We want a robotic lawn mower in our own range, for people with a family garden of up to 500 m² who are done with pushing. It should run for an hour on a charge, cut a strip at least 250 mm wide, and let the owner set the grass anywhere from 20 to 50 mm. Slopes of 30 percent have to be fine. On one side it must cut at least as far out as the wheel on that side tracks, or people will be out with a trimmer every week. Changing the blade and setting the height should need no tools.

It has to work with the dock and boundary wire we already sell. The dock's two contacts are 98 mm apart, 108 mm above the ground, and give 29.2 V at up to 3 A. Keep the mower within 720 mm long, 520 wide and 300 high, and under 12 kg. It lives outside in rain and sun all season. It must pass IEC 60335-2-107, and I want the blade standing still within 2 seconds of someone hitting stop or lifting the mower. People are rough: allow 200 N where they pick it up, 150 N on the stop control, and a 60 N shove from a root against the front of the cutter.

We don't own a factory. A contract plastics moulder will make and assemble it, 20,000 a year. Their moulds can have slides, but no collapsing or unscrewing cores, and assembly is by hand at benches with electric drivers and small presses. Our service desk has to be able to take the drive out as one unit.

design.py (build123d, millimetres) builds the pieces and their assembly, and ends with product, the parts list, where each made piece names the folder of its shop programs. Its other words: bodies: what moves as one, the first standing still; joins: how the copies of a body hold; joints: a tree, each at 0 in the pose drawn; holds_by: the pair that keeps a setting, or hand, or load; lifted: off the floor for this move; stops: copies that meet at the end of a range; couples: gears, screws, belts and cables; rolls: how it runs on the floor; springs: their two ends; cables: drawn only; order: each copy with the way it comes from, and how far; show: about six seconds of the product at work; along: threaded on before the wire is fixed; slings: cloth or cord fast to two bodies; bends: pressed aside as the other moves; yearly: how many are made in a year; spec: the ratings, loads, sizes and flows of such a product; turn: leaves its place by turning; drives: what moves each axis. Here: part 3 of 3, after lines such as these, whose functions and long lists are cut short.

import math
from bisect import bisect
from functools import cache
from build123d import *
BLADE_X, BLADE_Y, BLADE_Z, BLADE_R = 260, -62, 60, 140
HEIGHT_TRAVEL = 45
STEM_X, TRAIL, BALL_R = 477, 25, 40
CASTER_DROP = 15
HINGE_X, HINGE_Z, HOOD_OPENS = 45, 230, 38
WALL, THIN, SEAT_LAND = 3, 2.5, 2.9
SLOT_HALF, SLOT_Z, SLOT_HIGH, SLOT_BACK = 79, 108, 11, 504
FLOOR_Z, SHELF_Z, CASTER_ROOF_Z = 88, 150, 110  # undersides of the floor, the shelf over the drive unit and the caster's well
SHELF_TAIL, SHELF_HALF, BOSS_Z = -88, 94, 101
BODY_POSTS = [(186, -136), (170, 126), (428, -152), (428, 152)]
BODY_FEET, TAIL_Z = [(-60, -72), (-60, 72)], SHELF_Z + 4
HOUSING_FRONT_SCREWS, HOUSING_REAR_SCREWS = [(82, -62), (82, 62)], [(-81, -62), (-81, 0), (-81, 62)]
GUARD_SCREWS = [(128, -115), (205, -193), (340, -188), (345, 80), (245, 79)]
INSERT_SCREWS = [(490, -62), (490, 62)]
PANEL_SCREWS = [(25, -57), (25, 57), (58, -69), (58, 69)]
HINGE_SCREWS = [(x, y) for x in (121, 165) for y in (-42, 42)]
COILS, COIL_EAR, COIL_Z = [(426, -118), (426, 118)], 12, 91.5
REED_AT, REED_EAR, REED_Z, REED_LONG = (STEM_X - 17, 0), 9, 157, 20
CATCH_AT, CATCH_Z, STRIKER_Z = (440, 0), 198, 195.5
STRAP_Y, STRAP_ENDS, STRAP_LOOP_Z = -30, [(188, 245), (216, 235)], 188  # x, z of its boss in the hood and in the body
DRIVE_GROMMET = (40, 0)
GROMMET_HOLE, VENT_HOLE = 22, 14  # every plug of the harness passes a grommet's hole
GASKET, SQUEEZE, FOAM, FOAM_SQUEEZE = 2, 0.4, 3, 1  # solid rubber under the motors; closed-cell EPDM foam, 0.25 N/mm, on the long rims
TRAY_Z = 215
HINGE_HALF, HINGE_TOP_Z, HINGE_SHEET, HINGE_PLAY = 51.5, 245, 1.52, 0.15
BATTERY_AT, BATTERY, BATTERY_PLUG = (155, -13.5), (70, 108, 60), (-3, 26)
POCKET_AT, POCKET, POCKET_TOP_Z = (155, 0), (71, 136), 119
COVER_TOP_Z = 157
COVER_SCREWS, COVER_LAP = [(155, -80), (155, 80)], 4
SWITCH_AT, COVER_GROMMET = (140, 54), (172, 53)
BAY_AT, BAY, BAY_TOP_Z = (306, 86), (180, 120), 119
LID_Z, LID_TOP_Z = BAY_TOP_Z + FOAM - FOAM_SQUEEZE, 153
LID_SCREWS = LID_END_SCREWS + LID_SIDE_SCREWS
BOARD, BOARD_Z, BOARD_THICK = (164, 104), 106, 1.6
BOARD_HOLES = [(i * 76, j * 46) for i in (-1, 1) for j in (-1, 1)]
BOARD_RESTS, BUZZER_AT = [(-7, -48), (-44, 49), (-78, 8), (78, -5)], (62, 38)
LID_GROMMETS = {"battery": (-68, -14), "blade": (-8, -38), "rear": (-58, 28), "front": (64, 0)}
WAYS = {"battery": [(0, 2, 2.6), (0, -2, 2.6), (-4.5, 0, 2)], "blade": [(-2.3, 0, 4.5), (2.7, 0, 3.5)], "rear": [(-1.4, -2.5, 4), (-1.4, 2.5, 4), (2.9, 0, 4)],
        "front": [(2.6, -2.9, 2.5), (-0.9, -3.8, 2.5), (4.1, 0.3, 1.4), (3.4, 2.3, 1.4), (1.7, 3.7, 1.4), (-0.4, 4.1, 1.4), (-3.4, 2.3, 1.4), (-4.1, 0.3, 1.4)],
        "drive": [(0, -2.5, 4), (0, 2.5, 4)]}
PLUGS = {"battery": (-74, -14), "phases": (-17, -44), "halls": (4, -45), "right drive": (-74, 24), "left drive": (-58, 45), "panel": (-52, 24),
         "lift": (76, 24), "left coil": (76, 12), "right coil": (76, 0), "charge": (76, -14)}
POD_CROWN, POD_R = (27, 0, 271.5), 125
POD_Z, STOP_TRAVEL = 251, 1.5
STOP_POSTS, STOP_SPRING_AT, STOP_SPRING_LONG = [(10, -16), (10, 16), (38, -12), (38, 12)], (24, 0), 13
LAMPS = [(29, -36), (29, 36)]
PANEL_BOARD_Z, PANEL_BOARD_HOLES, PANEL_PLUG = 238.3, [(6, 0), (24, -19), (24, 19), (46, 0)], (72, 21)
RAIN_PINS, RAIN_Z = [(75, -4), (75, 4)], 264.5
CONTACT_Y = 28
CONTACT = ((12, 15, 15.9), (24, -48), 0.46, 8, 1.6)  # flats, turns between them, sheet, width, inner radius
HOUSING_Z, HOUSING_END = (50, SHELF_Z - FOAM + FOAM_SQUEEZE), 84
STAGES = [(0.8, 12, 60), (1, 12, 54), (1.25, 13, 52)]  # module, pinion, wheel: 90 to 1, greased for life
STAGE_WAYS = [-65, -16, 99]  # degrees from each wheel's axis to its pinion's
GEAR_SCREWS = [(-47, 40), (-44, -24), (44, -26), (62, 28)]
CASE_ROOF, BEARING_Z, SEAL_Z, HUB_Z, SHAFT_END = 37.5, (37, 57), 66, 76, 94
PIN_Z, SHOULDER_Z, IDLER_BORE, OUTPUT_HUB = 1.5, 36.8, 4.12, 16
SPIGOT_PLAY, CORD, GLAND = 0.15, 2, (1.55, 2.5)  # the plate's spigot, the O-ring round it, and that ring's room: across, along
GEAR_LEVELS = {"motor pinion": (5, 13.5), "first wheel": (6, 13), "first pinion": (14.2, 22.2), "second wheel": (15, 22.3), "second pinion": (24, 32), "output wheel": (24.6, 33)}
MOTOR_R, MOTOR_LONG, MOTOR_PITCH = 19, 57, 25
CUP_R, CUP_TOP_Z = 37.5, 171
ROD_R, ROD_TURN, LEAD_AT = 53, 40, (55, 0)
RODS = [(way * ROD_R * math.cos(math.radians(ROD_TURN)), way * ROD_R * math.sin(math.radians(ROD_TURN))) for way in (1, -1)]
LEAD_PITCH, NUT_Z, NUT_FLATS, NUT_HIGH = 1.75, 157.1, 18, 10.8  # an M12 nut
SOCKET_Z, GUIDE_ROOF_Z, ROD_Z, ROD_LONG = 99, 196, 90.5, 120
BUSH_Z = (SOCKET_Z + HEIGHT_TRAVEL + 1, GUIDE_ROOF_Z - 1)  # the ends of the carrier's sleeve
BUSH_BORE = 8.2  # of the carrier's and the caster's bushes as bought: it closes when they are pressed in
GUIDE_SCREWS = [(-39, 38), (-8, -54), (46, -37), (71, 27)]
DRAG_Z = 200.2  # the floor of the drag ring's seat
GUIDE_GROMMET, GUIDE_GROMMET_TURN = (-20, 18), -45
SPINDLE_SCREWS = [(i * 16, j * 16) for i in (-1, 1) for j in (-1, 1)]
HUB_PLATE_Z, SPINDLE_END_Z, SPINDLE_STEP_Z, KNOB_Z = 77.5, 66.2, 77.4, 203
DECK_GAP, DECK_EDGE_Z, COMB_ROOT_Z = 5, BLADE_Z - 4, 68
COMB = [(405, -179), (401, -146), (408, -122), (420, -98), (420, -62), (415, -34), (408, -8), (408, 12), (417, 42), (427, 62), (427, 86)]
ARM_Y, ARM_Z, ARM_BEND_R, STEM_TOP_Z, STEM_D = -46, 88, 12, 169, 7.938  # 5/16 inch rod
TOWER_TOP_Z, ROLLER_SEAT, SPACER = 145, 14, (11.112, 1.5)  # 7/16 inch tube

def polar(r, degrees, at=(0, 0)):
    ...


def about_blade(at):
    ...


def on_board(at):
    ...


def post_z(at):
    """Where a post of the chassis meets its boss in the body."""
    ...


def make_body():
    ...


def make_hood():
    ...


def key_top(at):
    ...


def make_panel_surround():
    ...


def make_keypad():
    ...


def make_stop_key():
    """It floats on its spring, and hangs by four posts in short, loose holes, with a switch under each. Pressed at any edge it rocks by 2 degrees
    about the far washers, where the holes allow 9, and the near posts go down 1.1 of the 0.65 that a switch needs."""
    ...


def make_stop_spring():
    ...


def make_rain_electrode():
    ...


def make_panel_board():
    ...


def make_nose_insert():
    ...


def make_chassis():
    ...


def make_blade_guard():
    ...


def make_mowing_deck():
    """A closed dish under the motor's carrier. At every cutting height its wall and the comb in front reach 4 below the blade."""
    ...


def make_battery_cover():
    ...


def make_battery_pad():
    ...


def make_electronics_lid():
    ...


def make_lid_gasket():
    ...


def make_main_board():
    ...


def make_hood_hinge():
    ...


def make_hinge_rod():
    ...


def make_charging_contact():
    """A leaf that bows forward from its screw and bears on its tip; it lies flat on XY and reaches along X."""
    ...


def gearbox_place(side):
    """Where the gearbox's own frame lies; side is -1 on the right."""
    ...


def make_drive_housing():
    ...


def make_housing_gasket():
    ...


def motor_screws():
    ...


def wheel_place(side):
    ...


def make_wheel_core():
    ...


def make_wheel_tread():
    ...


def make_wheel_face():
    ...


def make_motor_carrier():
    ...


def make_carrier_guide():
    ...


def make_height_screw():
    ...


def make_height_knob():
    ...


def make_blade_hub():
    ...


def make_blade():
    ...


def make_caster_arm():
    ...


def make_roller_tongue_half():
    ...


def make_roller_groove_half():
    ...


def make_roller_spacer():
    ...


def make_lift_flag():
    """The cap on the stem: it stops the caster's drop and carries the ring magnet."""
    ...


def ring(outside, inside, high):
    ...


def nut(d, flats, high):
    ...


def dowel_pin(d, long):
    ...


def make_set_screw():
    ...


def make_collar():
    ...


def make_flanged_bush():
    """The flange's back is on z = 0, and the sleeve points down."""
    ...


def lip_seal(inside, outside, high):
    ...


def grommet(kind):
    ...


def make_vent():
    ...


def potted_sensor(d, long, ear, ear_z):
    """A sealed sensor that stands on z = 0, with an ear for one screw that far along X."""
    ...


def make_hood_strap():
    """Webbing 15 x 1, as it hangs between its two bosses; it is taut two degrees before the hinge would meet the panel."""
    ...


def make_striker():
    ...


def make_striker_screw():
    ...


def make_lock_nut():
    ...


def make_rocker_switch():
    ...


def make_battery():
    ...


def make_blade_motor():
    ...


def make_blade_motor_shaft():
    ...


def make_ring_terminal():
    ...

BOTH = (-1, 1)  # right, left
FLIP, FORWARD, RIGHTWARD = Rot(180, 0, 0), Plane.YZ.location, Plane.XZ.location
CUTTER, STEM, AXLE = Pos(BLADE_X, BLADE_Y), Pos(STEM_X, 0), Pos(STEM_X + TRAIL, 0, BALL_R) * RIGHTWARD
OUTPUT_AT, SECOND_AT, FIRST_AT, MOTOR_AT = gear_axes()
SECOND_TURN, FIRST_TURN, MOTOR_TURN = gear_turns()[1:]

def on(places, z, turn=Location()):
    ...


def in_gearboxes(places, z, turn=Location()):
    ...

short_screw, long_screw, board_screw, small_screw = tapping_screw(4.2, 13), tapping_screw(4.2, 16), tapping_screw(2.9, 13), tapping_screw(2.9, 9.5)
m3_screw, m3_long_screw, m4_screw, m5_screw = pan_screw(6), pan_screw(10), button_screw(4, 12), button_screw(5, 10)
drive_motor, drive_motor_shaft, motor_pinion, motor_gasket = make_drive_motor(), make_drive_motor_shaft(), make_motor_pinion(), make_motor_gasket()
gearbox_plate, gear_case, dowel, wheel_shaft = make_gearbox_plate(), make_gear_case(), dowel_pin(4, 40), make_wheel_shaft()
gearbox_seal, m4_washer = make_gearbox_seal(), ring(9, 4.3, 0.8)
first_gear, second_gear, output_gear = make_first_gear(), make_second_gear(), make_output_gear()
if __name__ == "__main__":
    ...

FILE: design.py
    wheel_core, wheel_tread, wheel_face = make_wheel_core(), make_wheel_tread(), make_wheel_face()
    guide_rod, bush, collar, set_screw = dowel_pin(8, ROD_LONG), make_flanged_bush(), make_collar(), make_set_screw()
    battery_grommet, blade_grommet = grommet("battery"), grommet("blade")
    rain_electrode, charging_contact, ring_terminal = make_rain_electrode(), make_charging_contact(), make_ring_terminal()
    wide_washer, m5_washer, stop_washer, board_holder = ring(15, 5.3, 1.2), ring(10, 5.3, 1), ring(9, 3.2, 0.8), ring(7, 2.9, 3)
    coil, reed = potted_sensor(12, 22, COIL_EAR, BOSS_Z - COIL_Z), potted_sensor(6, REED_LONG, REED_EAR, 0)
    inner_6001, outer_6001, inner_608, outer_608 = ring(17.1, 12, 8), ring(28, 17.7, 8), ring(12.5, 8, 7), ring(22, 13, 7)
    shaft_seal, lock_nut, limiter, light_pipe = lip_seal(14.8, 28.3, 7), make_lock_nut(), ring(5, 3.2, THIN), ring(3, 0, 24)
    strap_ends, lid = [Pos(x, STRAP_Y, z - 1) * FLIP for x, z in STRAP_ENDS], {kind: Pos(*on_board(at), LID_TOP_Z) for kind, at in LID_GROMMETS.items()}
    contacts = [Pos(SLOT_BACK, side * CONTACT_Y, SLOT_Z) * FORWARD for side in BOTH]
    collars = [STEM * Pos(0, 0, CASTER_ROOF_Z - 9), AXLE * Pos(0, 0, ROLLER_SEAT + 8) * Rot(0, 0, 25)]
    assembly = Compound(children=[
        Location() * make_chassis(),  # Chassis-1
        Location() * make_blade_guard(),  # Blade guard-1
        *[place * short_screw for place in on(GUARD_SCREWS, FLOOR_Z - WALL, FLIP)],  # Guard screw
        Location() * make_body(),  # Body-1
        *[place * short_screw for place in [Pos(*at, post_z(at) - WALL) * FLIP for at in BODY_POSTS] + on(BODY_FEET, TAIL_Z + WALL)],  # Body screw
        Location() * make_nose_insert(),  # Nose insert-1
        *[place * short_screw for place in on(INSERT_SCREWS, CASTER_ROOF_Z - WALL, FLIP)],  # Nose screw
        *[place * Rot(0, 0, 90 - 90 * side) * charging_contact for side, place in zip(BOTH, contacts)],  # Charging contact
        *[place * Pos(0, 0, -THIN) * limiter for place in contacts],  # Contact sleeve
        *[place * Pos(0, 0, CONTACT[2]) * m3_long_screw for place in contacts],  # Contact screw
        *[place * Pos(0, 0, -THIN) * Rot(0, 180, 0) * ring_terminal for place in contacts],  # Ring terminal
        *[place * Pos(0, 0, -THIN - 0.6) * FLIP * lock_nut for place in contacts],  # Contact nut
        Location() * make_hood(),  # Hood-1
        Location() * make_hood_hinge(),  # Hood hinge-1
        Pos(HINGE_X, 0, HINGE_Z) * RIGHTWARD * make_hinge_rod(),  # Hinge rod-1
        *[place * short_screw for place in on(HINGE_SCREWS, HINGE_TOP_Z - HINGE_SHEET, FLIP)],  # Hinge screw
        Pos(*CATCH_AT, CATCH_Z) * ring(10, 0, 3),  # Catch magnet-1
        Pos(*CATCH_AT, STRIKER_Z) * make_striker(),  # Striker-1
        Pos(*CATCH_AT, CATCH_Z - 0.2) * make_striker_screw(),  # Striker screw-1
        Location() * make_hood_strap(),  # Hood strap-1
        *[place * wide_washer for place in strap_ends],  # Strap washer
        *[place * Pos(0, 0, 1.2) * short_screw for place in strap_ends],  # Strap screw
        Location() * make_panel_surround(),  # Panel surround-1
        *[place * short_screw for place in on(PANEL_SCREWS, TRAY_Z - WALL, FLIP)],  # Panel screw
        Location() * make_keypad(),  # Keypad-1
        *[Pos(*at, key_top(at) - 24.2) * light_pipe for at in LAMPS],  # Light pipe
        Location() * make_stop_key(),  # Stop key-1
        Pos(*STOP_SPRING_AT, POD_Z + THIN) * make_stop_spring(),  # Stop spring-1
        *[place * stop_washer for place in on(STOP_POSTS, POD_Z, FLIP)],  # Stop washer
        *[place * small_screw for place in on(STOP_POSTS, POD_Z - 0.8, FLIP)],  # Stop screw
        *[place * rain_electrode for place in on(RAIN_PINS, RAIN_Z)],  # Rain electrode
        Pos(0, 0, PANEL_BOARD_Z) * make_panel_board(),  # Panel board-1
        *[place * small_screw for place in on(PANEL_BOARD_HOLES, PANEL_BOARD_Z, FLIP)],  # Panel board screw
        Pos(*BATTERY_AT, FLOOR_Z + WALL) * make_battery(),  # Battery-1
        Pos(*BATTERY_AT, FLOOR_Z + WALL + BATTERY[2] - 1.5) * make_battery_pad(),  # Battery pad-1
        Location() * make_battery_cover(),  # Battery cover-1
        *[place * short_screw for place in on(COVER_SCREWS, POCKET_TOP_Z + WALL)],  # Cover screw
        Pos(*SWITCH_AT, COVER_TOP_Z) * make_rocker_switch(),  # Power switch-1
        *[place * board_holder for place in on(map(on_board, BOARD_HOLES), BOARD_Z - 3)],  # Board holder
        Pos(*BAY_AT, BOARD_Z) * make_main_board(),  # Main board-1
        *[place * board_screw for place in on(map(on_board, BOARD_HOLES), BOARD_Z + BOARD_THICK)],  # Board screw
        Pos(*BAY_AT, LID_Z - FOAM) * make_lid_gasket(),  # Lid gasket-1
        Location() * make_electronics_lid(),  # Electronics lid-1
        *[place * short_screw for place in on(LID_SCREWS, LID_Z + WALL)],  # Lid screw
        Pos(*on_board(BUZZER_AT), LID_TOP_Z) * make_vent(),  # Vent-1
        *[place * battery_grommet for place in (lid["battery"], Pos(*COVER_GROMMET, COVER_TOP_Z))],  # Battery grommet
        *[place * blade_grommet for place in (lid["blade"], CUTTER * Pos(*GUIDE_GROMMET, GUIDE_ROOF_Z + THIN) * Rot(0, 0, GUIDE_GROMMET_TURN))],  # Blade grommet
        lid["rear"] * grommet("rear"),  # Rear grommet-1
        lid["front"] * grommet("front"),  # Front grommet-1
        Pos(*DRIVE_GROMMET, SHELF_Z + THIN) * grommet("drive"),  # Drive grommet-1
        *[place * coil for place in on(COILS, COIL_Z)],  # Wire coil
        Pos(*REED_AT, REED_Z) * Rot(0, 0, 180) * reed,  # Lift sensor-1
        *[place * short_screw for place in on(COILS, BOSS_Z + WALL, Pos(COIL_EAR, 0)) + on([REED_AT], REED_Z + WALL, Pos(-REED_EAR, 0))],  # Sensor screw
        Location() * make_drive_housing(),  # Drive housing-1
        Pos(0, 0, SHELF_Z - FOAM) * make_housing_gasket(),  # Housing gasket-1
        *[place * short_screw for place in on(HOUSING_FRONT_SCREWS, HOUSING_Z[1] - WALL, FLIP) + on(HOUSING_REAR_SCREWS, SHELF_Z + WALL)],  # Housing screw

        *[place * motor_gasket for place in in_gearboxes([MOTOR_AT], -GASKET)],  # Motor gasket
        *[place * gearbox_plate for place in in_gearboxes([OUTPUT_AT], 0)],  # Gearbox plate
        *[place * gearbox_seal for place in in_gearboxes([OUTPUT_AT], WALL + GLAND[1] / 2)],  # Gearbox seal
        *[place * drive_motor for place in in_gearboxes([MOTOR_AT], 0, Rot(0, 0, STAGE_WAYS[0] + 90))],  # Drive motor
        *[place * drive_motor_shaft for place in in_gearboxes([MOTOR_AT], 0, Rot(0, 0, MOTOR_TURN))],  # Drive motor rotor
        *[place * m3_screw for place in in_gearboxes(motor_screws(), WALL)],  # Motor screw, thread lock
        *[place * motor_pinion for place in in_gearboxes([MOTOR_AT], 0, Rot(0, 0, MOTOR_TURN))],  # Motor pinion
        *[place * dowel for place in in_gearboxes([FIRST_AT, SECOND_AT], PIN_Z)],  # Gear pin
        *[place * first_gear for place in in_gearboxes([FIRST_AT], 0, Rot(0, 0, FIRST_TURN))],  # First gear
        *[place * second_gear for place in in_gearboxes([SECOND_AT], 0, Rot(0, 0, SECOND_TURN))],  # Second gear
        *[place * output_gear for place in in_gearboxes([OUTPUT_AT], 0)],  # Output gear
        *[place * gear_case for place in in_gearboxes([OUTPUT_AT], 0)],  # Gear case
        *[place * long_screw for place in in_gearboxes(GEAR_SCREWS, 2 * WALL)],  # Gearbox screw
        *[gearbox_place(side) * Pos(0, 0, z) * outer_6001 for side in BOTH for z in BEARING_Z],  # Wheel bearing outer ring
        *[gearbox_place(side) * Pos(0, 0, z) * inner_6001 for side in BOTH for z in BEARING_Z],  # Wheel bearing inner ring
        *[place * shaft_seal for place in in_gearboxes([OUTPUT_AT], SEAL_Z + 7, FLIP)],  # Shaft seal
        *[place * wheel_shaft for place in in_gearboxes([OUTPUT_AT], 0)],  # Wheel shaft
        *[place * wide_washer for place in in_gearboxes([OUTPUT_AT], GEAR_LEVELS["output wheel"][0], FLIP) + in_gearboxes([OUTPUT_AT], SHAFT_END)],  # Shaft washer
        *[place * m5_screw for place in in_gearboxes([OUTPUT_AT], GEAR_LEVELS["output wheel"][0] - 1.2, FLIP) + in_gearboxes([OUTPUT_AT], SHAFT_END + 1.2)],  # Shaft screw, thread lock
        *[wheel_place(side) * wheel_core for side in BOTH],  # Wheel core
        *[wheel_place(side) * wheel_tread for side in BOTH],  # Wheel tread
        *[wheel_place(side) * wheel_face for side in BOTH],  # Wheel face
        CUTTER * Pos(0, 0, FLOOR_Z + WALL + 7) * FLIP * lip_seal(2 * CUP_R - 0.5, 83.3, 7),  # Carrier wiper-1
        *[CUTTER * place * guide_rod for place in on(RODS, ROD_Z)],  # Guide rod
        CUTTER * make_motor_carrier(),  # Motor carrier-1
        *[CUTTER * place * bush for place in on(RODS[:1], BUSH_Z[1]) + on(RODS[:1], BUSH_Z[0], FLIP)],  # Carrier bush
        CUTTER * Pos(*LEAD_AT, NUT_Z) * nut(12, NUT_FLATS, NUT_HIGH),  # Height nut-1
        CUTTER * Pos(*LEAD_AT) * make_height_screw(),  # Height screw-1
        CUTTER * make_carrier_guide(),  # Carrier guide-1
        *[CUTTER * place * short_screw for place in on(GUIDE_SCREWS, BOSS_Z + WALL)],  # Guide screw
        CUTTER * Pos(*LEAD_AT, DRAG_Z + 1) * Torus(5, 1),  # Drag ring-1
        CUTTER * Pos(*LEAD_AT) * make_height_knob(),  # Height knob-1
        CUTTER * Pos(0, 0, FLOOR_Z + WALL) * make_blade_motor(),  # Blade motor-1
        CUTTER * make_blade_motor_shaft(),  # Blade motor rotor-1
        Location() * make_mowing_deck(),  # Mowing deck-1
        *[CUTTER * place * m4_washer for place in on(SPINDLE_SCREWS, FLOOR_Z - WALL, FLIP)],  # Spindle washer
        *[CUTTER * place * m4_screw for place in on(SPINDLE_SCREWS, FLOOR_Z - WALL - 0.8, FLIP)],  # Spindle screw, thread lock
        CUTTER * Pos(0, 0, FLOOR_Z - 1) * FLIP * lip_seal(11.8, 22.3, 5),  # Spindle seal-1
        CUTTER * make_blade_hub(),  # Blade hub-1
        CUTTER * Pos(0, 0, SPINDLE_END_Z - 2.7) * FLIP * m5_washer,  # Hub washer-1
        CUTTER * Pos(0, 0, SPINDLE_END_Z - 3.7) * FLIP * m5_screw,  # Hub screw, thread lock-1
        CUTTER * make_blade(),  # Blade-1
        *[STEM * place * bush for place in (Pos(0, 0, TOWER_TOP_Z), Pos(0, 0, CASTER_ROOF_Z) * FLIP)],  # Caster bush
        STEM * make_caster_arm(),  # Caster arm-1
        *[place * collar for place in collars],  # Collar
        *[place * Pos(STEM_D / 2 + 5, 0, 4) * FORWARD * set_screw for place in collars],  # Collar screw, thread lock
        AXLE * Pos(0, 0, ROLLER_SEAT + 7) * ring(12, 8.1, 1),  # Roller shim-1
        *[AXLE * Pos(0, 0, z) * outer_608 for z in (ROLLER_SEAT, -ROLLER_SEAT - 7)],  # Roller bearing outer ring
        *[AXLE * Pos(0, 0, z) * inner_608 for z in (ROLLER_SEAT, -ROLLER_SEAT - 7)],  # Roller bearing inner ring
        AXLE * make_roller_spacer(),  # Roller spacer-1
        AXLE * make_roller_tongue_half(),  # Roller tongue half-1
        AXLE * FLIP * make_roller_groove_half(),  # Roller groove half-1
        AXLE * FLIP * Pos(0, 0, ROLLER_SEAT + 7) * m5_washer,  # Roller washer-1
        *[place * m5_screw for place in (AXLE * FLIP * Pos(0, 0, ROLLER_SEAT + 8), STEM * Pos(0, 0, STEM_TOP_Z + THIN))],  # Caster screw, thread lock
        STEM * make_lift_flag(),  # Lift flag-1
        STEM * Pos(0, 0, TOWER_TOP_Z + 1 + CASTER_DROP + THIN) * ring(25, 13, 3),  # Lift magnet-1
    ])


# ---------------------------------------------------------------- the product
UP, DOWN, AHEAD, BACK = [0, 0, 1], [0, 0, -1], [1, 0, 0], [-1, 0, 0]
SHAFT_SCREW, HUB_SCREW, CASTER_SCREW = "Shaft screw, thread lock", "Hub screw, thread lock", "Caster screw, thread lock"
MOTOR_SCREW, SPINDLE_SCREW, COLLAR_SCREW = "Motor screw, thread lock", "Spindle screw, thread lock", "Collar screw, thread lock"
SIDE_NAMES = {1: "right", 2: "left"}


def copies(name, *numbers):
    return [f"{name}-{n}" for n in numbers]


def every(name, count):
    return copies(name, *range(1, count + 1))


def made(name, material, finish, **more):
    return {name: {"folder": name.lower().replace(" ", "_"), "material": material, "finish": finish, **more}}


def bought(names, what, **more):
    return {name: {"bought": what, **more} for name in ([names] if isinstance(names, str) else names)}


def thread(male, d, pitch, start, end):
    return {"male": male, "d": d, "pitch": pitch, "from": list(start), "to": list(end)}


def put(names, way=None, travel=60):
    return {"put": [names] if isinstance(names, str) else names, **({"from": way, "travel": travel} if way else {})}


def in_gearbox(n, at, z=0):
    return list((gearbox_place(2 * n - 3) * Pos(*at, z)).position)


def wheel_drive(n):
    """Bodies, joins, joints, couples and assembly steps of one gearbox with its wheel; n is 1 on the right."""
    side, one, pair = SIDE_NAMES[n], lambda name: f"{name}-{n}", lambda name: copies(name, 2 * n - 1, 2 * n)
    out, back = [0, 2 * n - 3, 0], [0, 3 - 2 * n, 0]
    outer, inner = pair("Wheel bearing outer ring"), pair("Wheel bearing inner ring")
    train = [("wheel", OUTPUT_AT, "Output gear"), ("second gear", SECOND_AT, "Second gear"), ("first gear", FIRST_AT, "First gear"), ("motor", MOTOR_AT, "Motor pinion")]
    bodies = {f"{side} wheel": [*map(one, ("Wheel shaft", "Output gear", "Wheel core", "Wheel tread", "Wheel face")), *inner, *copies("Shaft washer", n, n + 2), *copies(SHAFT_SCREW, n, n + 2)],
              f"{side} second gear": [one("Second gear")], f"{side} first gear": [one("First gear")], f"{side} motor": [one("Drive motor rotor"), one("Motor pinion")]}
    # The pinion is driven by its flat; retaining compound keeps it on the shaft
    joins = [[one("Wheel tread"), one("Wheel core"), "overmould"], [one("Wheel face"), one("Wheel core"), "snap"], [one("Motor pinion"), one("Drive motor rotor"), "glue"],
             *[[part, one("Gear case"), "press"] for part in (*outer, one("Shaft seal"))], *[[part, one("Wheel shaft"), "press"] for part in inner],
             *[[pin, one("Gearbox plate"), "press"] for pin in pair("Gear pin")]]
    joints = [{"name": f"{side} {name}", "type": "hinge", "on": "frame", "moves": f"{side} {name}", "at": in_gearbox(n, at, z), "axis": [0, 1, 0]}
              for (name, at, _), z in zip(train, (55, 25, 14, -20))]
    couples = [{"follows": f"{side} {fast[0]}", "drive": f"{side} {slow[0]}", "ratio": -wheel / pinion, "between": [one(fast[2]), one(slow[2])]}
               for slow, fast, (_, pinion, wheel) in zip(train, train[1:], STAGES[::-1])]
    # No press force passes the balls: the outer bearing goes onto the shaft by its inner ring and into the case by its outer ring, the other by both rings at once
    shaft = {"group": f"{side} shaft", "steps": [put(one("Wheel shaft")), put([outer[1], inner[1]], back)]}
    case = [put(one("Gear case")), shaft, put(f"@{side} shaft", out, 90), put([outer[0], inner[0]], back), put(one("Shaft seal"), out),
            put(one("Output gear"), back), put(one("Shaft washer"), back), put(one(SHAFT_SCREW), back)]
    plate = [put(one("Gearbox plate")), put([one("Drive motor"), one("Drive motor rotor")], back), put(pair(MOTOR_SCREW), out), put(one("Motor pinion"), out), put(pair("Gear pin"), out),
             put(one("First gear"), out), put(one("Second gear"), out), put(one("Gearbox seal"), out), put(one("Motor gasket"), back, 90)]
    gearbox = [{"group": f"{side} plate", "steps": plate}, put(f"@{side} plate", out, 90), {"group": f"{side} case", "steps": case}, put(f"@{side} case", out),
               put(copies("Gearbox screw", *range(4 * n - 3, 4 * n + 1)), out)]
    wheel = [{"group": f"{side} wheel", "steps": [put(one("Wheel core")), {"put": [one("Wheel tread")], "in_place": "poured"}]}, put(f"@{side} wheel", out, 130),
             put(f"Shaft washer-{n + 2}", out), put(f"{SHAFT_SCREW}-{n + 2}", out), put(one("Wheel face"), out)]
    return {"bodies": bodies, "joins": joins, "joints": joints, "couples": couples, "gearbox": gearbox, "wheel": wheel}


RIGHT, LEFT = wheel_drive(1), wheel_drive(2)


def cable(d, finish, *points):
    """Points are (place, direction), or (body, place, direction) off the frame."""
    return {"d": d, "finish": finish, "through": [["frame", *map(list, p)] if len(p) == 2 else [p[0], *map(list, p[1:])] for p in points]}


def from_board(plug, kind, way, aside=0, *route):
    """From a plug of the main board, along its route under the lid, and up through a grommet."""
    (x, y), (dx, dy, _) = on_board(LID_GROMMETS[kind]), WAYS[kind][way]
    px, py = on_board(PLUGS[plug])
    return [((px, py + aside, BOARD_Z + BOARD_THICK), UP), *route, ((x + dx, y + dy, LID_TOP_Z - 5), UP), ((x + dx, y + dy, LID_TOP_Z + 2), UP)]


def sensor_leads(plug, way, *route):
    """Two wires side by side, through neighbouring ways of the front grommet."""
    return [cable(1.4, f"{colour} plastic", *from_board(plug, "front", way + k, side), *[((x, y + 0.8 * side, z), heading) for (x, y, z), heading in route])
            for k, (side, colour) in enumerate(((-1, "white"), (1, "brown")))]


def down_through(at, top, dx, dy):
    """Down through a grommet in the wall whose upper face is at that height."""
    return [((at[0] + dx, at[1] + dy, z), DOWN) for z in (top + 2, top - 4.5)]


def to_blade_motor(way, *loop):
    """Through the guide's roof, then in a loop about the blade's axis that follows the carrier."""
    entry = down_through(about_blade(GUIDE_GROMMET), GUIDE_ROOF_Z + THIN, *polar(WAYS["blade"][way][0], GUIDE_GROMMET_TURN))
    return entry + [("carrier", (*about_blade(at), at[2]), heading) for at, heading in loop]


def into_housing(way):
    return down_through(DRIVE_GROMMET, SHELF_Z + THIN, *WAYS["drive"][way][:2])


def into_cover(way):
    return down_through(COVER_GROMMET, COVER_TOP_Z, *WAYS["battery"][way][:2])


def battery_pole(dx):
    return BATTERY_AT[0] + BATTERY_PLUG[0] + dx, BATTERY_AT[1] + BATTERY[1] / 2 + 8, FLOOR_Z + WALL + BATTERY_PLUG[1]


SWITCH_LUG_Z, SOCKET, MOTOR_TOP_Z = COVER_TOP_Z - 17.1, -MOTOR_LONG - 19, FLOOR_Z + WALL + 72
BATTERY_LUG = (SWITCH_AT[0] - 3.5, SWITCH_AT[1], SWITCH_LUG_Z)
LID_PLUGS = [*[f"{kind.title()} grommet-1" for kind in LID_GROMMETS], "Vent-1"]

product = {
    "name": "Robotic lawn mower",
    "yearly": 20000,
    "pieces": {
        **made("Chassis", "PP-GF30", "black plastic"), **made("Blade guard", "PP", "#24262a plastic"), **made("Mowing deck", "PP-GF30", "black plastic"),
        **made("Body", "PP", "#363a42 plastic"), **made("Nose insert", "PP", "#24262a plastic"), **made("Hood", "ASA", "#2c9652 plastic"),
        **made("Hood hinge", "stainless steel 304", "stainless steel"), **made("Hinge rod", "stainless steel 304", "stainless steel"),
        **made("Panel surround", "PC-ABS", "#111317 plastic"), **made("Keypad", "silicone", "#454c55 rubber"), **made("Stop key", "ASA", "#e01414 plastic"),
        **made("Stop spring", "stainless steel 304", "stainless steel"), **made("Rain electrode", "brass C260", "nickel"),
        **made("Panel board", "FR4", "green"), **made("Main board", "FR4", "green"), **made("Charging contact", "phosphor bronze", "nickel", flexible=True),
        **made("Battery cover", "PP", "black plastic"), **made("Battery pad", "foam", "dark grey foam"),
        **made("Electronics lid", "PP", "black plastic"), **made("Lid gasket", "foam", "dark grey foam"),
        **made("Drive housing", "PP-GF30", "black plastic"), **made("Housing gasket", "foam", "dark grey foam"), **made("Motor gasket", "rubber EPDM", "black rubber"),
        **made("Gearbox plate", "PA6-GF30", "black plastic"), **made("Gear case", "PA6-GF30", "black plastic"),
        **made("Motor pinion", "sintered steel", "steel"), **made("First gear", "acetal (POM)", "white plastic"),
        **made("Second gear", "PA6-GF30", "black plastic"), **made("Output gear", "sintered steel", "steel"),
        **made("Wheel shaft", "stainless steel 303", "stainless steel"),
        **made("Wheel core", "PP-GF30", "#2b2d32 plastic"), **made("Wheel tread", "TPE", "#26282c rubber"), **made("Wheel face", "ASA", "#33363c plastic"),
        **made("Motor carrier", "PA6-GF30", "black plastic"), **made("Carrier guide", "PP-GF30", "black plastic"),
        **made("Height screw", "stainless steel 304", "stainless steel", threads=[thread(True, 12, LEAD_PITCH, (0, 0, SOCKET_Z), (0, 0, GUIDE_ROOF_Z - 7.3))]),
        **made("Height knob", "acetal (POM)", "dark grey plastic"), **made("Blade hub", "PA6-GF30", "black plastic"), **made("Blade", "alloy steel 42CrMo4", "zinc steel"),
        **made("Caster arm", "stainless steel 304", "stainless steel"), **made("Roller spacer", "stainless steel 304", "stainless steel"),
        **made("Roller tongue half", "PP", "#0d0e10 plastic"), **made("Roller groove half", "PP", "#0d0e10 plastic"), **made("Lift flag", "PA6-GF30", "black plastic"),
        **bought(["Guard screw", "Body screw", "Nose screw", "Hinge screw", "Panel screw", "Cover screw", "Lid screw", "Housing screw", "Guide screw", "Strap screw", "Sensor screw"],
                 "TAPPING 4.2x13", finish="stainless steel"),
        **bought("Gearbox screw", "TAPPING 4.2x16", finish="stainless steel"), **bought("Board screw", "TAPPING 2.9x13"), **bought(["Stop screw", "Panel board screw"], "TAPPING 2.9x9.5"),
        **bought(MOTOR_SCREW, "ISO7045 M3x6"), **bought("Contact screw", "ISO7045 M3x10", finish="stainless steel"), **bought("Contact nut", "ISO10511 M3", finish="stainless steel"),
        **bought(SPINDLE_SCREW, "ISO7380 M4x12", finish="stainless steel"), **bought([SHAFT_SCREW, HUB_SCREW, CASTER_SCREW], "ISO7380 M5x10", finish="stainless steel"),
        **bought(COLLAR_SCREW, "ISO4026 M4x5", finish="stainless steel"), **bought("Height nut", "ISO4032 M12", finish="brass"), **bought("Guide rod", "ISO2338 8x120", finish="stainless steel"),
        **bought("Gear pin", "hardened and ground dowel ISO 8734, 4 x 40", material="bearing steel 100Cr6", finish="steel"), **bought("Spindle washer", "ISO7089 M4", finish="stainless steel"),
        **bought("Gearbox seal", "O-ring 100 x 2", material="rubber NBR", finish="black rubber"),
        **bought("Striker screw", "WOOD 3x16", finish="stainless steel"),  # a countersunk thread-forming screw for plastics
        **bought(["Roller washer", "Hub washer"], "ISO7089 M5", finish="stainless steel"), **bought("Drag ring", "ORING 8x2"), **bought("Catch magnet", "MAGNET 10x3"),
        **bought("Power switch", "SWITCH rocker"),  # a splash-proof type for 16 A DC in this size
        **bought(["Wheel bearing outer ring", "Wheel bearing inner ring"], "ball bearing 6001-2RS C3, 12 x 28 x 8", material="bearing steel 100Cr6", finish="steel"),
        **bought(["Roller bearing outer ring", "Roller bearing inner ring"], "ball bearing 608-2RS, 8 x 22 x 7", material="bearing steel 100Cr6", finish="steel"),
        **bought(["Shaft washer", "Strap washer"], "large washer ISO 7093, 5.3 x 15 x 1.2", material="stainless steel 304", finish="stainless steel"),
        **bought("Stop washer", "large washer ISO 7093, 3.2 x 9 x 0.8", material="stainless steel 304", finish="stainless steel"),
        **bought("Roller shim", "shim ring 8 x 12 x 1", material="stainless steel 304", finish="stainless steel"),
        **bought("Collar", "shaft collar DIN 705, 8 x 16 x 8", material="stainless steel 304", finish="stainless steel", threads=[thread(False, 4, 0.7, (8, 0, 4), (4, 0, 4))]),
        **bought(["Carrier bush", "Caster bush"], f"flanged plain bush {BUSH_BORE} x 10 x 10", material="acetal (POM)", finish="grey plastic"),
        **bought("Shaft seal", "shaft seal 15 x 28 x 7", material="rubber NBR", finish="black rubber"), **bought("Spindle seal", "shaft seal 12 x 22 x 5", material="rubber NBR", finish="black rubber"),
        **bought("Carrier wiper", "wiper seal 75 x 83 x 7", material="rubber NBR", finish="black rubber"),
        **{f"{kind.title()} grommet": {"bought": f"slit cable grommet for a {GROMMET_HOLE} mm hole, for cables of {' + '.join(str(d) for *_, d in ways)}", "material": "rubber EPDM", "finish": "black rubber"}
           for kind, ways in WAYS.items()},
        **bought("Vent", "snap-in vent with acoustic membrane for a 14 mm hole", material="TPE", finish="black rubber"),
        **bought("Hood strap", "polyester webbing strap 15 x 1, with an eyelet at each end", material="fabric", finish="black fabric"),
        **bought("Striker", "countersunk striker disc for magnets, 12 x 2.5", material="mild steel S235", finish="zinc steel"),
        **bought("Contact sleeve", "spacer sleeve 3.2 x 5 x 2.5", material="brass C360", finish="brass"),
        **bought("Board holder", "rubber spacer 3 x 7 x 3", material="rubber EPDM", finish="black rubber"),
        **bought("Light pipe", "light pipe 3 x 24", material="PC", finish="clear"),
        **bought("Ring terminal", "ring terminal M3", material="copper", finish="tin"),
        **bought("Lift magnet", "ferrite ring magnet 25 x 13 x 3", finish="dark grey", grams=5),
        **bought("Lift sensor", "reed sensor 6 x 20, pulling in at 4 mT, potted, with mounting ear and leads", finish="black plastic", grams=4),
        **bought("Wire coil", "pick-up coil 100 mH on ferrite, 12 x 22, potted, with mounting ear and leads", finish="black plastic", grams=10),
        **bought("Battery", "LiFePO4 battery pack 25.6 V 3 Ah, 8 cells 26650, with protection board and thermistor", finish="blue plastic", grams=1040),
        **bought("Drive motor", "brushed DC motor 24 V 25 W 4000 rpm, 38 x 57, with Hall encoder and suppression capacitors", finish="zinc steel", grams=280,
                 threads=[thread(False, 3, 0.5, (x, 0, 0), (x, 0, -5)) for x in (-MOTOR_PITCH / 2, MOTOR_PITCH / 2)]),
        **bought("Drive motor rotor", "brushed DC motor 24 V 25 W 4000 rpm, 38 x 57, with Hall encoder and suppression capacitors", finish="steel"),
        **bought("Blade motor", "brushless DC motor 24 V 200 W 3600 rpm, 63 x 72, with Hall sensors and thermistor", finish="aluminium", grams=1100,
                 threads=[thread(False, 4, 0.7, (*at, 0), (*at, 7)) for at in SPINDLE_SCREWS]),
        **bought("Blade motor rotor", "brushless DC motor 24 V 200 W 3600 rpm, 63 x 72, with Hall sensors and thermistor", finish="steel",
                 threads=[thread(False, 5, 0.8, (0, 0, SPINDLE_END_Z), (0, 0, SPINDLE_END_Z + 11))]),
    },
    "bodies": {
        "frame": ["Chassis-1"], **RIGHT["bodies"], **LEFT["bodies"],
        "carrier": ["Motor carrier-1", *every("Carrier bush", 2), "Height nut-1", "Blade motor-1", "Mowing deck-1", *every("Spindle washer", 4), *every(SPINDLE_SCREW, 4), "Spindle seal-1"],
        "blade": ["Blade motor rotor-1", "Blade hub-1", "Hub washer-1", f"{HUB_SCREW}-1", "Blade-1"],
        "height knob": ["Height screw-1", "Height knob-1"],
        "caster": ["Caster arm-1", *every("Collar", 2), *every(COLLAR_SCREW, 2), "Roller shim-1", *every("Roller bearing inner ring", 2), "Roller spacer-1", "Roller washer-1",
                   *every(CASTER_SCREW, 2), "Lift flag-1", "Lift magnet-1"],
        "roller": ["Roller tongue half-1", "Roller groove half-1", *every("Roller bearing outer ring", 2)],
        "hood": ["Hood-1", "Hood hinge-1", *every("Hinge screw", 4), "Catch magnet-1", "Strap washer-1", "Strap screw-1"],
        "stop key": ["Stop key-1", *every("Stop washer", 4), *every("Stop screw", 4)],
    },
    "joins": [
        *RIGHT["joins"], *LEFT["joins"],
        *[[part, "Chassis-1", "press"] for part in (*every("Guide rod", 2), *every("Caster bush", 2), "Carrier wiper-1")],
        *[[pipe, "Keypad-1", "press"] for pipe in every("Light pipe", 2)],
        *[[part, "Motor carrier-1", "press"] for part in (*every("Carrier bush", 2), "Spindle seal-1")],
        *[[pin, host, how] for pin in every("Rain electrode", 2) for host, how in (("Panel surround-1", "glue"), ("Panel board-1", "solder"))],
        *[[plug, "Electronics lid-1", "snap"] for plug in LID_PLUGS],
        ["Battery grommet-2", "Battery cover-1", "snap"], ["Blade grommet-2", "Carrier guide-1", "snap"], ["Drive grommet-1", "Chassis-1", "snap"],
        ["Battery pad-1", "Battery-1", "glue"], ["Power switch-1", "Battery cover-1", "snap"], ["Catch magnet-1", "Hood-1", "glue"],
        ["Height knob-1", "Height screw-1", "press"], ["Blade hub-1", "Blade motor rotor-1", "press"], ["Blade-1", "Blade hub-1", "snap"], ["Lift magnet-1", "Lift flag-1", "glue"],
        ["Roller tongue half-1", "Roller groove half-1", "weld"], ["Roller bearing outer ring-1", "Roller tongue half-1", "press"], ["Roller bearing outer ring-2", "Roller groove half-1", "press"],
    ],
    "joints": [
        *RIGHT["joints"], *LEFT["joints"],
        {"name": "height knob", "type": "hinge", "on": "frame", "moves": "height knob", "at": [*about_blade(LEAD_AT), GUIDE_ROOF_Z], "axis": UP, "range": [0, HEIGHT_TRAVEL / LEAD_PITCH * 360]},
        {"name": "height", "type": "slide", "on": "frame", "moves": "carrier", "at": [*about_blade(RODS[0]), CUP_TOP_Z], "axis": UP, "range": [-HEIGHT_TRAVEL, 0]},
        {"name": "blade", "type": "hinge", "on": "carrier", "moves": "blade", "at": [BLADE_X, BLADE_Y, FLOOR_Z + 30], "axis": UP},
        # The caster swivels without end, steered by the ground; the mower's weight keeps it up
        {"name": "caster", "type": "turn-slide", "on": "frame", "moves": "caster", "at": [STEM_X, 0, TOWER_TOP_Z - 18], "axis": UP, "range": {"slide": [-CASTER_DROP, 0], "turn": [-180, 180]}, "holds_by": "load", "lifted": True},
        {"name": "roller", "type": "hinge", "on": "caster", "moves": "roller", "at": [STEM_X + TRAIL, 0, BALL_R], "axis": [0, 1, 0]},
        {"name": "hood", "type": "hinge", "on": "frame", "moves": "hood", "at": [HINGE_X, 0, HINGE_Z], "axis": [0, -1, 0], "range": [0, HOOD_OPENS], "holds_by": "hand"},
        {"name": "stop key", "type": "slide", "on": "frame", "moves": "stop key", "at": [*STOP_SPRING_AT, POD_Z], "axis": DOWN, "range": [0, STOP_TRAVEL]},
    ],
    "stops": [
        {"joint": "height", "at": 0, "between": ["Carrier bush-1", "Carrier guide-1"]}, {"joint": "height", "at": -HEIGHT_TRAVEL, "between": ["Carrier bush-2", "Chassis-1"]},
        {"joint": "caster.slide", "at": 0, "between": ["Collar-1", "Caster bush-2"]}, {"joint": "caster.slide", "at": -CASTER_DROP, "between": ["Lift flag-1", "Caster bush-1"]},
        {"joint": "hood", "at": 0, "between": ["Catch magnet-1", "Striker-1"]},  # opened, it ends where the strap is taut
        {"joint": "stop key", "at": 0, "between": ["Stop washer-1", "Panel surround-1"]}, {"joint": "stop key", "at": STOP_TRAVEL, "between": ["Stop key-1", "Panel surround-1"]},
    ],
    "couples": [*RIGHT["couples"], *LEFT["couples"], {"follows": "height", "drive": "height knob", "ratio": -LEAD_PITCH / 360, "between": ["Height nut-1", "Height screw-1"]}],
    "slings": [["Hood strap-1", "frame", "hood"]],
    "bends": [["Keypad-1", screw] for screw in every("Stop screw", 4)],
    "springs": [{"copy": "Stop spring-1", "from": ["frame", [*STOP_SPRING_AT, POD_Z + THIN]], "to": ["stop key", [*STOP_SPRING_AT, POD_Z + THIN + STOP_SPRING_LONG]]}],
    "rolls": {"along": AHEAD, "wheels": [["right wheel", "Wheel tread-1"], ["left wheel", "Wheel tread-2"], ["roller", "Roller tongue half-1", "Roller groove half-1"]]},
    "drives": [
        *[{"joint": f"{side} wheel", "by": [f"Drive motor-{n}", f"Drive motor rotor-{n}"], "rated": 3, "peak": 6, "speed": 250} for n, side in SIDE_NAMES.items()],
        {"joint": "blade", "by": ["Blade motor-1", "Blade motor rotor-1"], "rated": 0.53, "peak": 0.65, "speed": 21600},
    ],
    # Rails: battery 25.6 V, 12 A and for moments 13 A, through the power switch and a 15 A fuse; on the main board 12 V 0.3 A for gate drivers, relay and buzzer, and 3.3 V 0.2 A for logic, radio and sensors.
    # Blade motor: three-phase bridge behind a 30 A relay, 9 A from the battery at most, by the phase cable and a 23 A plug; its Hall sensors and thermistor by the signal cable.
    # It mows on about 50 W and loses 5; the thermistor limits the full 200 W to some minutes.
    # Drive motors: one H-bridge each, limited to 1.8 A, with the encoder in the same six-core cable; it has a loop to lower the drive unit by, and plugs into the motor.
    # A shunt in each bridge tells an obstacle by the wheel's load. When the grip lifts the tail, both wheels run free while the tilt changes, and the processor stops the blade.
    # Stop key, keys, lamps and rain electrodes: panel cable. The key's four normally closed switches and the lift sensor, which is shut while the caster bears weight, form one loop.
    # If it opens or a wire breaks, a latch falls and stays so until the processor arms it anew. Both H-bridges then brake, the blade's gate drivers shut down, and the relay takes the bridge off
    # the battery and onto 0.7 ohm, 18 A at first. Under 30% of its speed the processor shorts the phases, and the blade stands within 2 s.
    # Lift sensor and the two wire coils: two wires each. Charging contacts: 29.2 V 3 A from the dock, one lead each to the charge switch, with slack to reach out of the nose.
    # The charge goes on by a lead of its own to the battery's side of the power switch, so that the dock can't feed a mower that is switched off. The battery's lead has slack to lift its cover.
    # Times, PIN and messages are set and read in the phone's app, by Bluetooth; the panel has lamps and no display
    "cables": [
        cable(2.6, "red plastic", (battery_pole(-2.5), (0, 1, 0)), ((150, 61, 107), DOWN), ((137, 58, 95), BACK), ((124, 55, 109), UP), ((130, 54, 124), (0.6, 0, 0.8)), (BATTERY_LUG, UP)),
        cable(2, "orange plastic", *from_board("charge", "battery", 2, 4, ((364, 72, 140), BACK), ((252, 80, 132), BACK)), ((200, 63, 177), (-1, -0.3, 0)), *into_cover(2), ((152, 47, 131), BACK), (BATTERY_LUG, UP)),
        cable(2.6, "red plastic", *from_board("battery", "battery", 0, 2.5), ((205, 65, 184), (-1, -0.3, 0)), *into_cover(0), ((158, 55, 126), BACK), ((SWITCH_AT[0] + 3.5, SWITCH_AT[1], SWITCH_LUG_Z), UP)),
        cable(2.6, "black plastic", *from_board("battery", "battery", 1, -2.5), ((205, 61, 184), (-1, -0.3, 0)), *into_cover(1), ((180, 55, 131), (0.1, 0.4, -0.7)), ((168, 62, 116), (-0.9, 0, -0.1)), (battery_pole(2.5), (0, -1, 0))),
        cable(4, "black rubber", *from_board("right drive", "rear", 0), ((222, 96, 188), (-1, -0.7, 0)), ((150, 36, 190), (-1, -0.6, 0)), ((72, 3, 182), (-1, -0.2, -0.2)), *into_housing(0),
              ((13, 24, 122), (-0.2, 1.2, -0.3)), ((33, 53, 112), (1, 0, -0.3)), ((52, 31, 104), (0, -0.7, -0.1)), (in_gearbox(1, MOTOR_AT, SOCKET), (0, -1, 0))),
        cable(4, "black rubber", *from_board("left drive", "rear", 1), ((219, 100, 188), (-1, -0.7, 0)), ((148, 41, 190), (-1, -0.6, 0)), ((72, 8, 182), (-1, -0.2, -0.2)), *into_housing(1),
              ((14, -4, 126), (-1, -0.7, -0.1)), ((-24, -50, 110), BACK), ((-46, -18, 103), (0.2, 1, 0)), (in_gearbox(2, MOTOR_AT, SOCKET), (0, 1, 0))),
        cable(4, "grey plastic", *from_board("panel", "rear", 2), ((222, 99, 194), (-1, -0.7, 0)), ((150, 42, 197), (-1, -0.6, 0)), ((100, 24, 199), BACK), ((*PANEL_PLUG, 226), UP),
              ((*PANEL_PLUG, PANEL_BOARD_Z), UP)),
        cable(4.5, "black rubber", *from_board("phases", "blade", 0), ((268, 6, 224), (-0.6, -1, 0.2)),
              *to_blade_motor(0, ((-26, 2, 172), (-0.1, -0.9, -0.1)), ((-1, -27, 178), (1, 0, 0.2)), ((22, -3, 185), (0, 1, -0.1)), ((19, 17, MOTOR_TOP_Z), DOWN))),
        cable(3.5, "grey plastic", *from_board("halls", "blade", 1), ((273, 3, 222), (-0.6, -1, 0.2)),
              *to_blade_motor(1, ((-20, 1, 175), (0, -1, -0.3)), ((2, -20, 176), (0.8, 0.1, 0.2)), ((16, -4, 181), (0.1, 1.3, -0.1)), ((13, 13, MOTOR_TOP_Z), DOWN))),
        *sensor_leads("lift", 2, ((405, 62, 180), (1, -0.8, 0)), ((448, 17, 190), (0.7, -1, 0)), ((*REED_AT, REED_Z + REED_LONG), DOWN)),
        *sensor_leads("left coil", 4, ((398, 104, 172), (1, 0.5, 0)), ((*COILS[1], COIL_Z + 22), DOWN)),
        *sensor_leads("right coil", 6, ((374, 56, 182), (0.4, -1, 0)), ((414, -70, 150), (0.3, -1, -0.3)), ((*COILS[0], COIL_Z + 22), DOWN)),
        cable(2.5, "red plastic", *from_board("charge", "front", 0, -4), ((400, 84, 178), AHEAD), ((452, 96, 150), (1, 0, -1)), ((470, 72, 122), (0, -1, 0)), ((446, 52, 130), (-0.6, 0, 1)),
              ((458, 42, 156), (1, -0.4, 0)), ((484, 34, 146), (1, -0.3, -0.8)), ((SLOT_BACK - 4, CONTACT_Y, SLOT_Z + 12), DOWN)),
        cable(2.5, "black plastic", *from_board("charge", "front", 1), ((396, 40, 170), (0.6, -1, 0)), ((424, -50, 160), (0.3, -1, -0.2)), ((452, -92, 140), (1, -0.3, -0.6)), ((470, -68, 122), (0, 1, 0)),
              ((446, -50, 130), (-0.6, 0, 1)), ((458, -42, 156), (1, 0.4, 0)), ((484, -34, 146), (1, 0.3, -0.8)), ((SLOT_BACK - 4, -CONTACT_Y, SLOT_Z + 12), DOWN)),
    ],
    "order": [
        put("Chassis-1"), put("Caster bush-1", UP), put("Caster bush-2", DOWN), put("Drive grommet-1", UP), put("Carrier wiper-1", UP), put(every("Guide rod", 2), UP),
        put([*every("Wire coil", 2), "Lift sensor-1"], UP), put(every("Sensor screw", 3), UP),
        {"group": "carrier", "steps": [
            put("Motor carrier-1"), put("Carrier bush-1", UP), put(["Carrier bush-2", "Spindle seal-1"], DOWN), put("Height nut-1", AHEAD, 40),
            put(["Blade motor-1", "Blade motor rotor-1"], UP, 170), put("Height screw-1", UP, 100)]},
        put("@carrier", UP, 140), put("Blade guard-1", DOWN), put(every("Guard screw", 5), DOWN),
        put("Mowing deck-1", DOWN), put(every("Spindle washer", 4), DOWN), put(every(SPINDLE_SCREW, 4), DOWN),
        put("Carrier guide-1", UP, 160), put([*every("Guide screw", 4), "Blade grommet-2", "Drag ring-1"], UP), put("Height knob-1", UP),
        put(every("Board holder", 4), UP), put("Main board-1", UP), put([*every("Board screw", 4), "Lid gasket-1"], UP), put("Electronics lid-1", UP),
        put([*every("Lid screw", 6), *LID_PLUGS], UP),
        put("Battery-1", UP, 80), put("Battery pad-1", UP), {"group": "cover", "steps": [put("Battery cover-1"), put(["Power switch-1", "Battery grommet-2"], UP)]},
        put("@cover", UP), put(every("Cover screw", 2), UP),
        {"group": "roller", "steps": [
            put("Roller tongue half-1"), put("Roller groove half-1", [0, 1, 0]), put(["Roller bearing outer ring-1", "Roller bearing inner ring-1"], [0, -1, 0]), put("Roller spacer-1", [0, 1, 0]),
            put(["Roller bearing outer ring-2", "Roller bearing inner ring-2"], [0, 1, 0])]},
        {"group": "caster", "steps": [
            put("Caster arm-1"), put("Collar-1", UP, 80), put(f"{COLLAR_SCREW}-1", AHEAD, 20), put("Collar-2", [0, 1, 0]), put(f"{COLLAR_SCREW}-2", [math.cos(math.radians(25)), 0, math.sin(math.radians(25))], 20),
            put("Roller shim-1", [0, 1, 0]), put("@roller", [0, 1, 0], 80), put("Roller washer-1", [0, 1, 0]), put(f"{CASTER_SCREW}-1", [0, 1, 0])]},
        put("@caster", DOWN, 100), put("Lift flag-1", UP), put(["Lift magnet-1", f"{CASTER_SCREW}-2"], UP),
        {"group": "panel", "steps": [
            put("Panel surround-1"), put([*every("Rain electrode", 2), "Stop spring-1"], UP), put("Stop key-1", UP), put(every("Stop washer", 4), DOWN), put(every("Stop screw", 4), DOWN),
            put("Keypad-1", DOWN), put(every("Light pipe", 2), UP), put("Panel board-1", DOWN), put(every("Panel board screw", 4), DOWN)]},
        {"group": "hinge", "steps": [put("Hood hinge-1"), put("Hinge rod-1", [0, 1, 0], 160)]},
        {"group": "hood", "steps": [put("Hood-1"), put("Catch magnet-1", DOWN)]},
        {"group": "body", "steps": [
            put("Body-1"), put("Striker-1", UP), put("Striker screw-1", UP), put("@hinge", UP, 80), put("@panel", UP, 80), put(every("Panel screw", 4), DOWN),
            put("@hood", UP, 150), put(every("Hinge screw", 4), DOWN), put("Hood strap-1", DOWN), put(every("Strap washer", 2), DOWN), put(every("Strap screw", 2), DOWN)]},
        put("@body", UP, 220), put(every("Body screw", 4), DOWN, 130), put(copies("Body screw", 5, 6), UP),
        {"group": "nose", "steps": [
            put("Nose insert-1"), put(every("Contact sleeve", 2), AHEAD), put(every("Charging contact", 2), AHEAD), put(every("Contact screw", 2), AHEAD), put(every("Ring terminal", 2), BACK), put(every("Contact nut", 2), BACK)]},
        put("@nose", AHEAD, 90), put(every("Nose screw", 2), DOWN),
        {"group": "drive unit", "steps": [put("Drive housing-1"), *RIGHT["gearbox"], *LEFT["gearbox"], put("Housing gasket-1", UP)]},
        put("@drive unit", DOWN, 160), put(copies("Housing screw", 1, 2), DOWN, 110), put(copies("Housing screw", 3, 4, 5), UP),
        *RIGHT["wheel"], *LEFT["wheel"],
        put("Blade hub-1", DOWN), put("Hub washer-1", DOWN), put(f"{HUB_SCREW}-1", DOWN), put("Blade-1", DOWN),
    ],
    "show": [
        {"move": {"hood": HOOD_OPENS}, "seconds": 0.8}, {"move": {"height knob": 3600}, "seconds": 1}, {"move": {"hood": 0}, "seconds": 0.7},
        {"move": {"caster.turn": 180, "blade": 720}, "seconds": 0.8}, {"move": {"roll": 700, "blade": 5400}, "seconds": 2.6, "steady": True},
        {"move": {"stop key": STOP_TRAVEL}, "seconds": 0.3},
    ],
    "spec": {"size": [630, 460, None], "grams": 10400, "volts": 25.6, "watts": 65, "run_hours": 1, "use": "outdoor",
             "loads": [{"on": "Body-1", "newtons": 200, "way": UP, "at": [-48, 0, 186]}, {"on": "Stop key-1", "newtons": 150, "way": DOWN, "at": list(POD_CROWN)},
                       {"on": "Mowing deck-1", "newtons": 60, "way": BACK, "at": [COMB[4][0], COMB[4][1], COMB_ROOT_Z]}]},
}
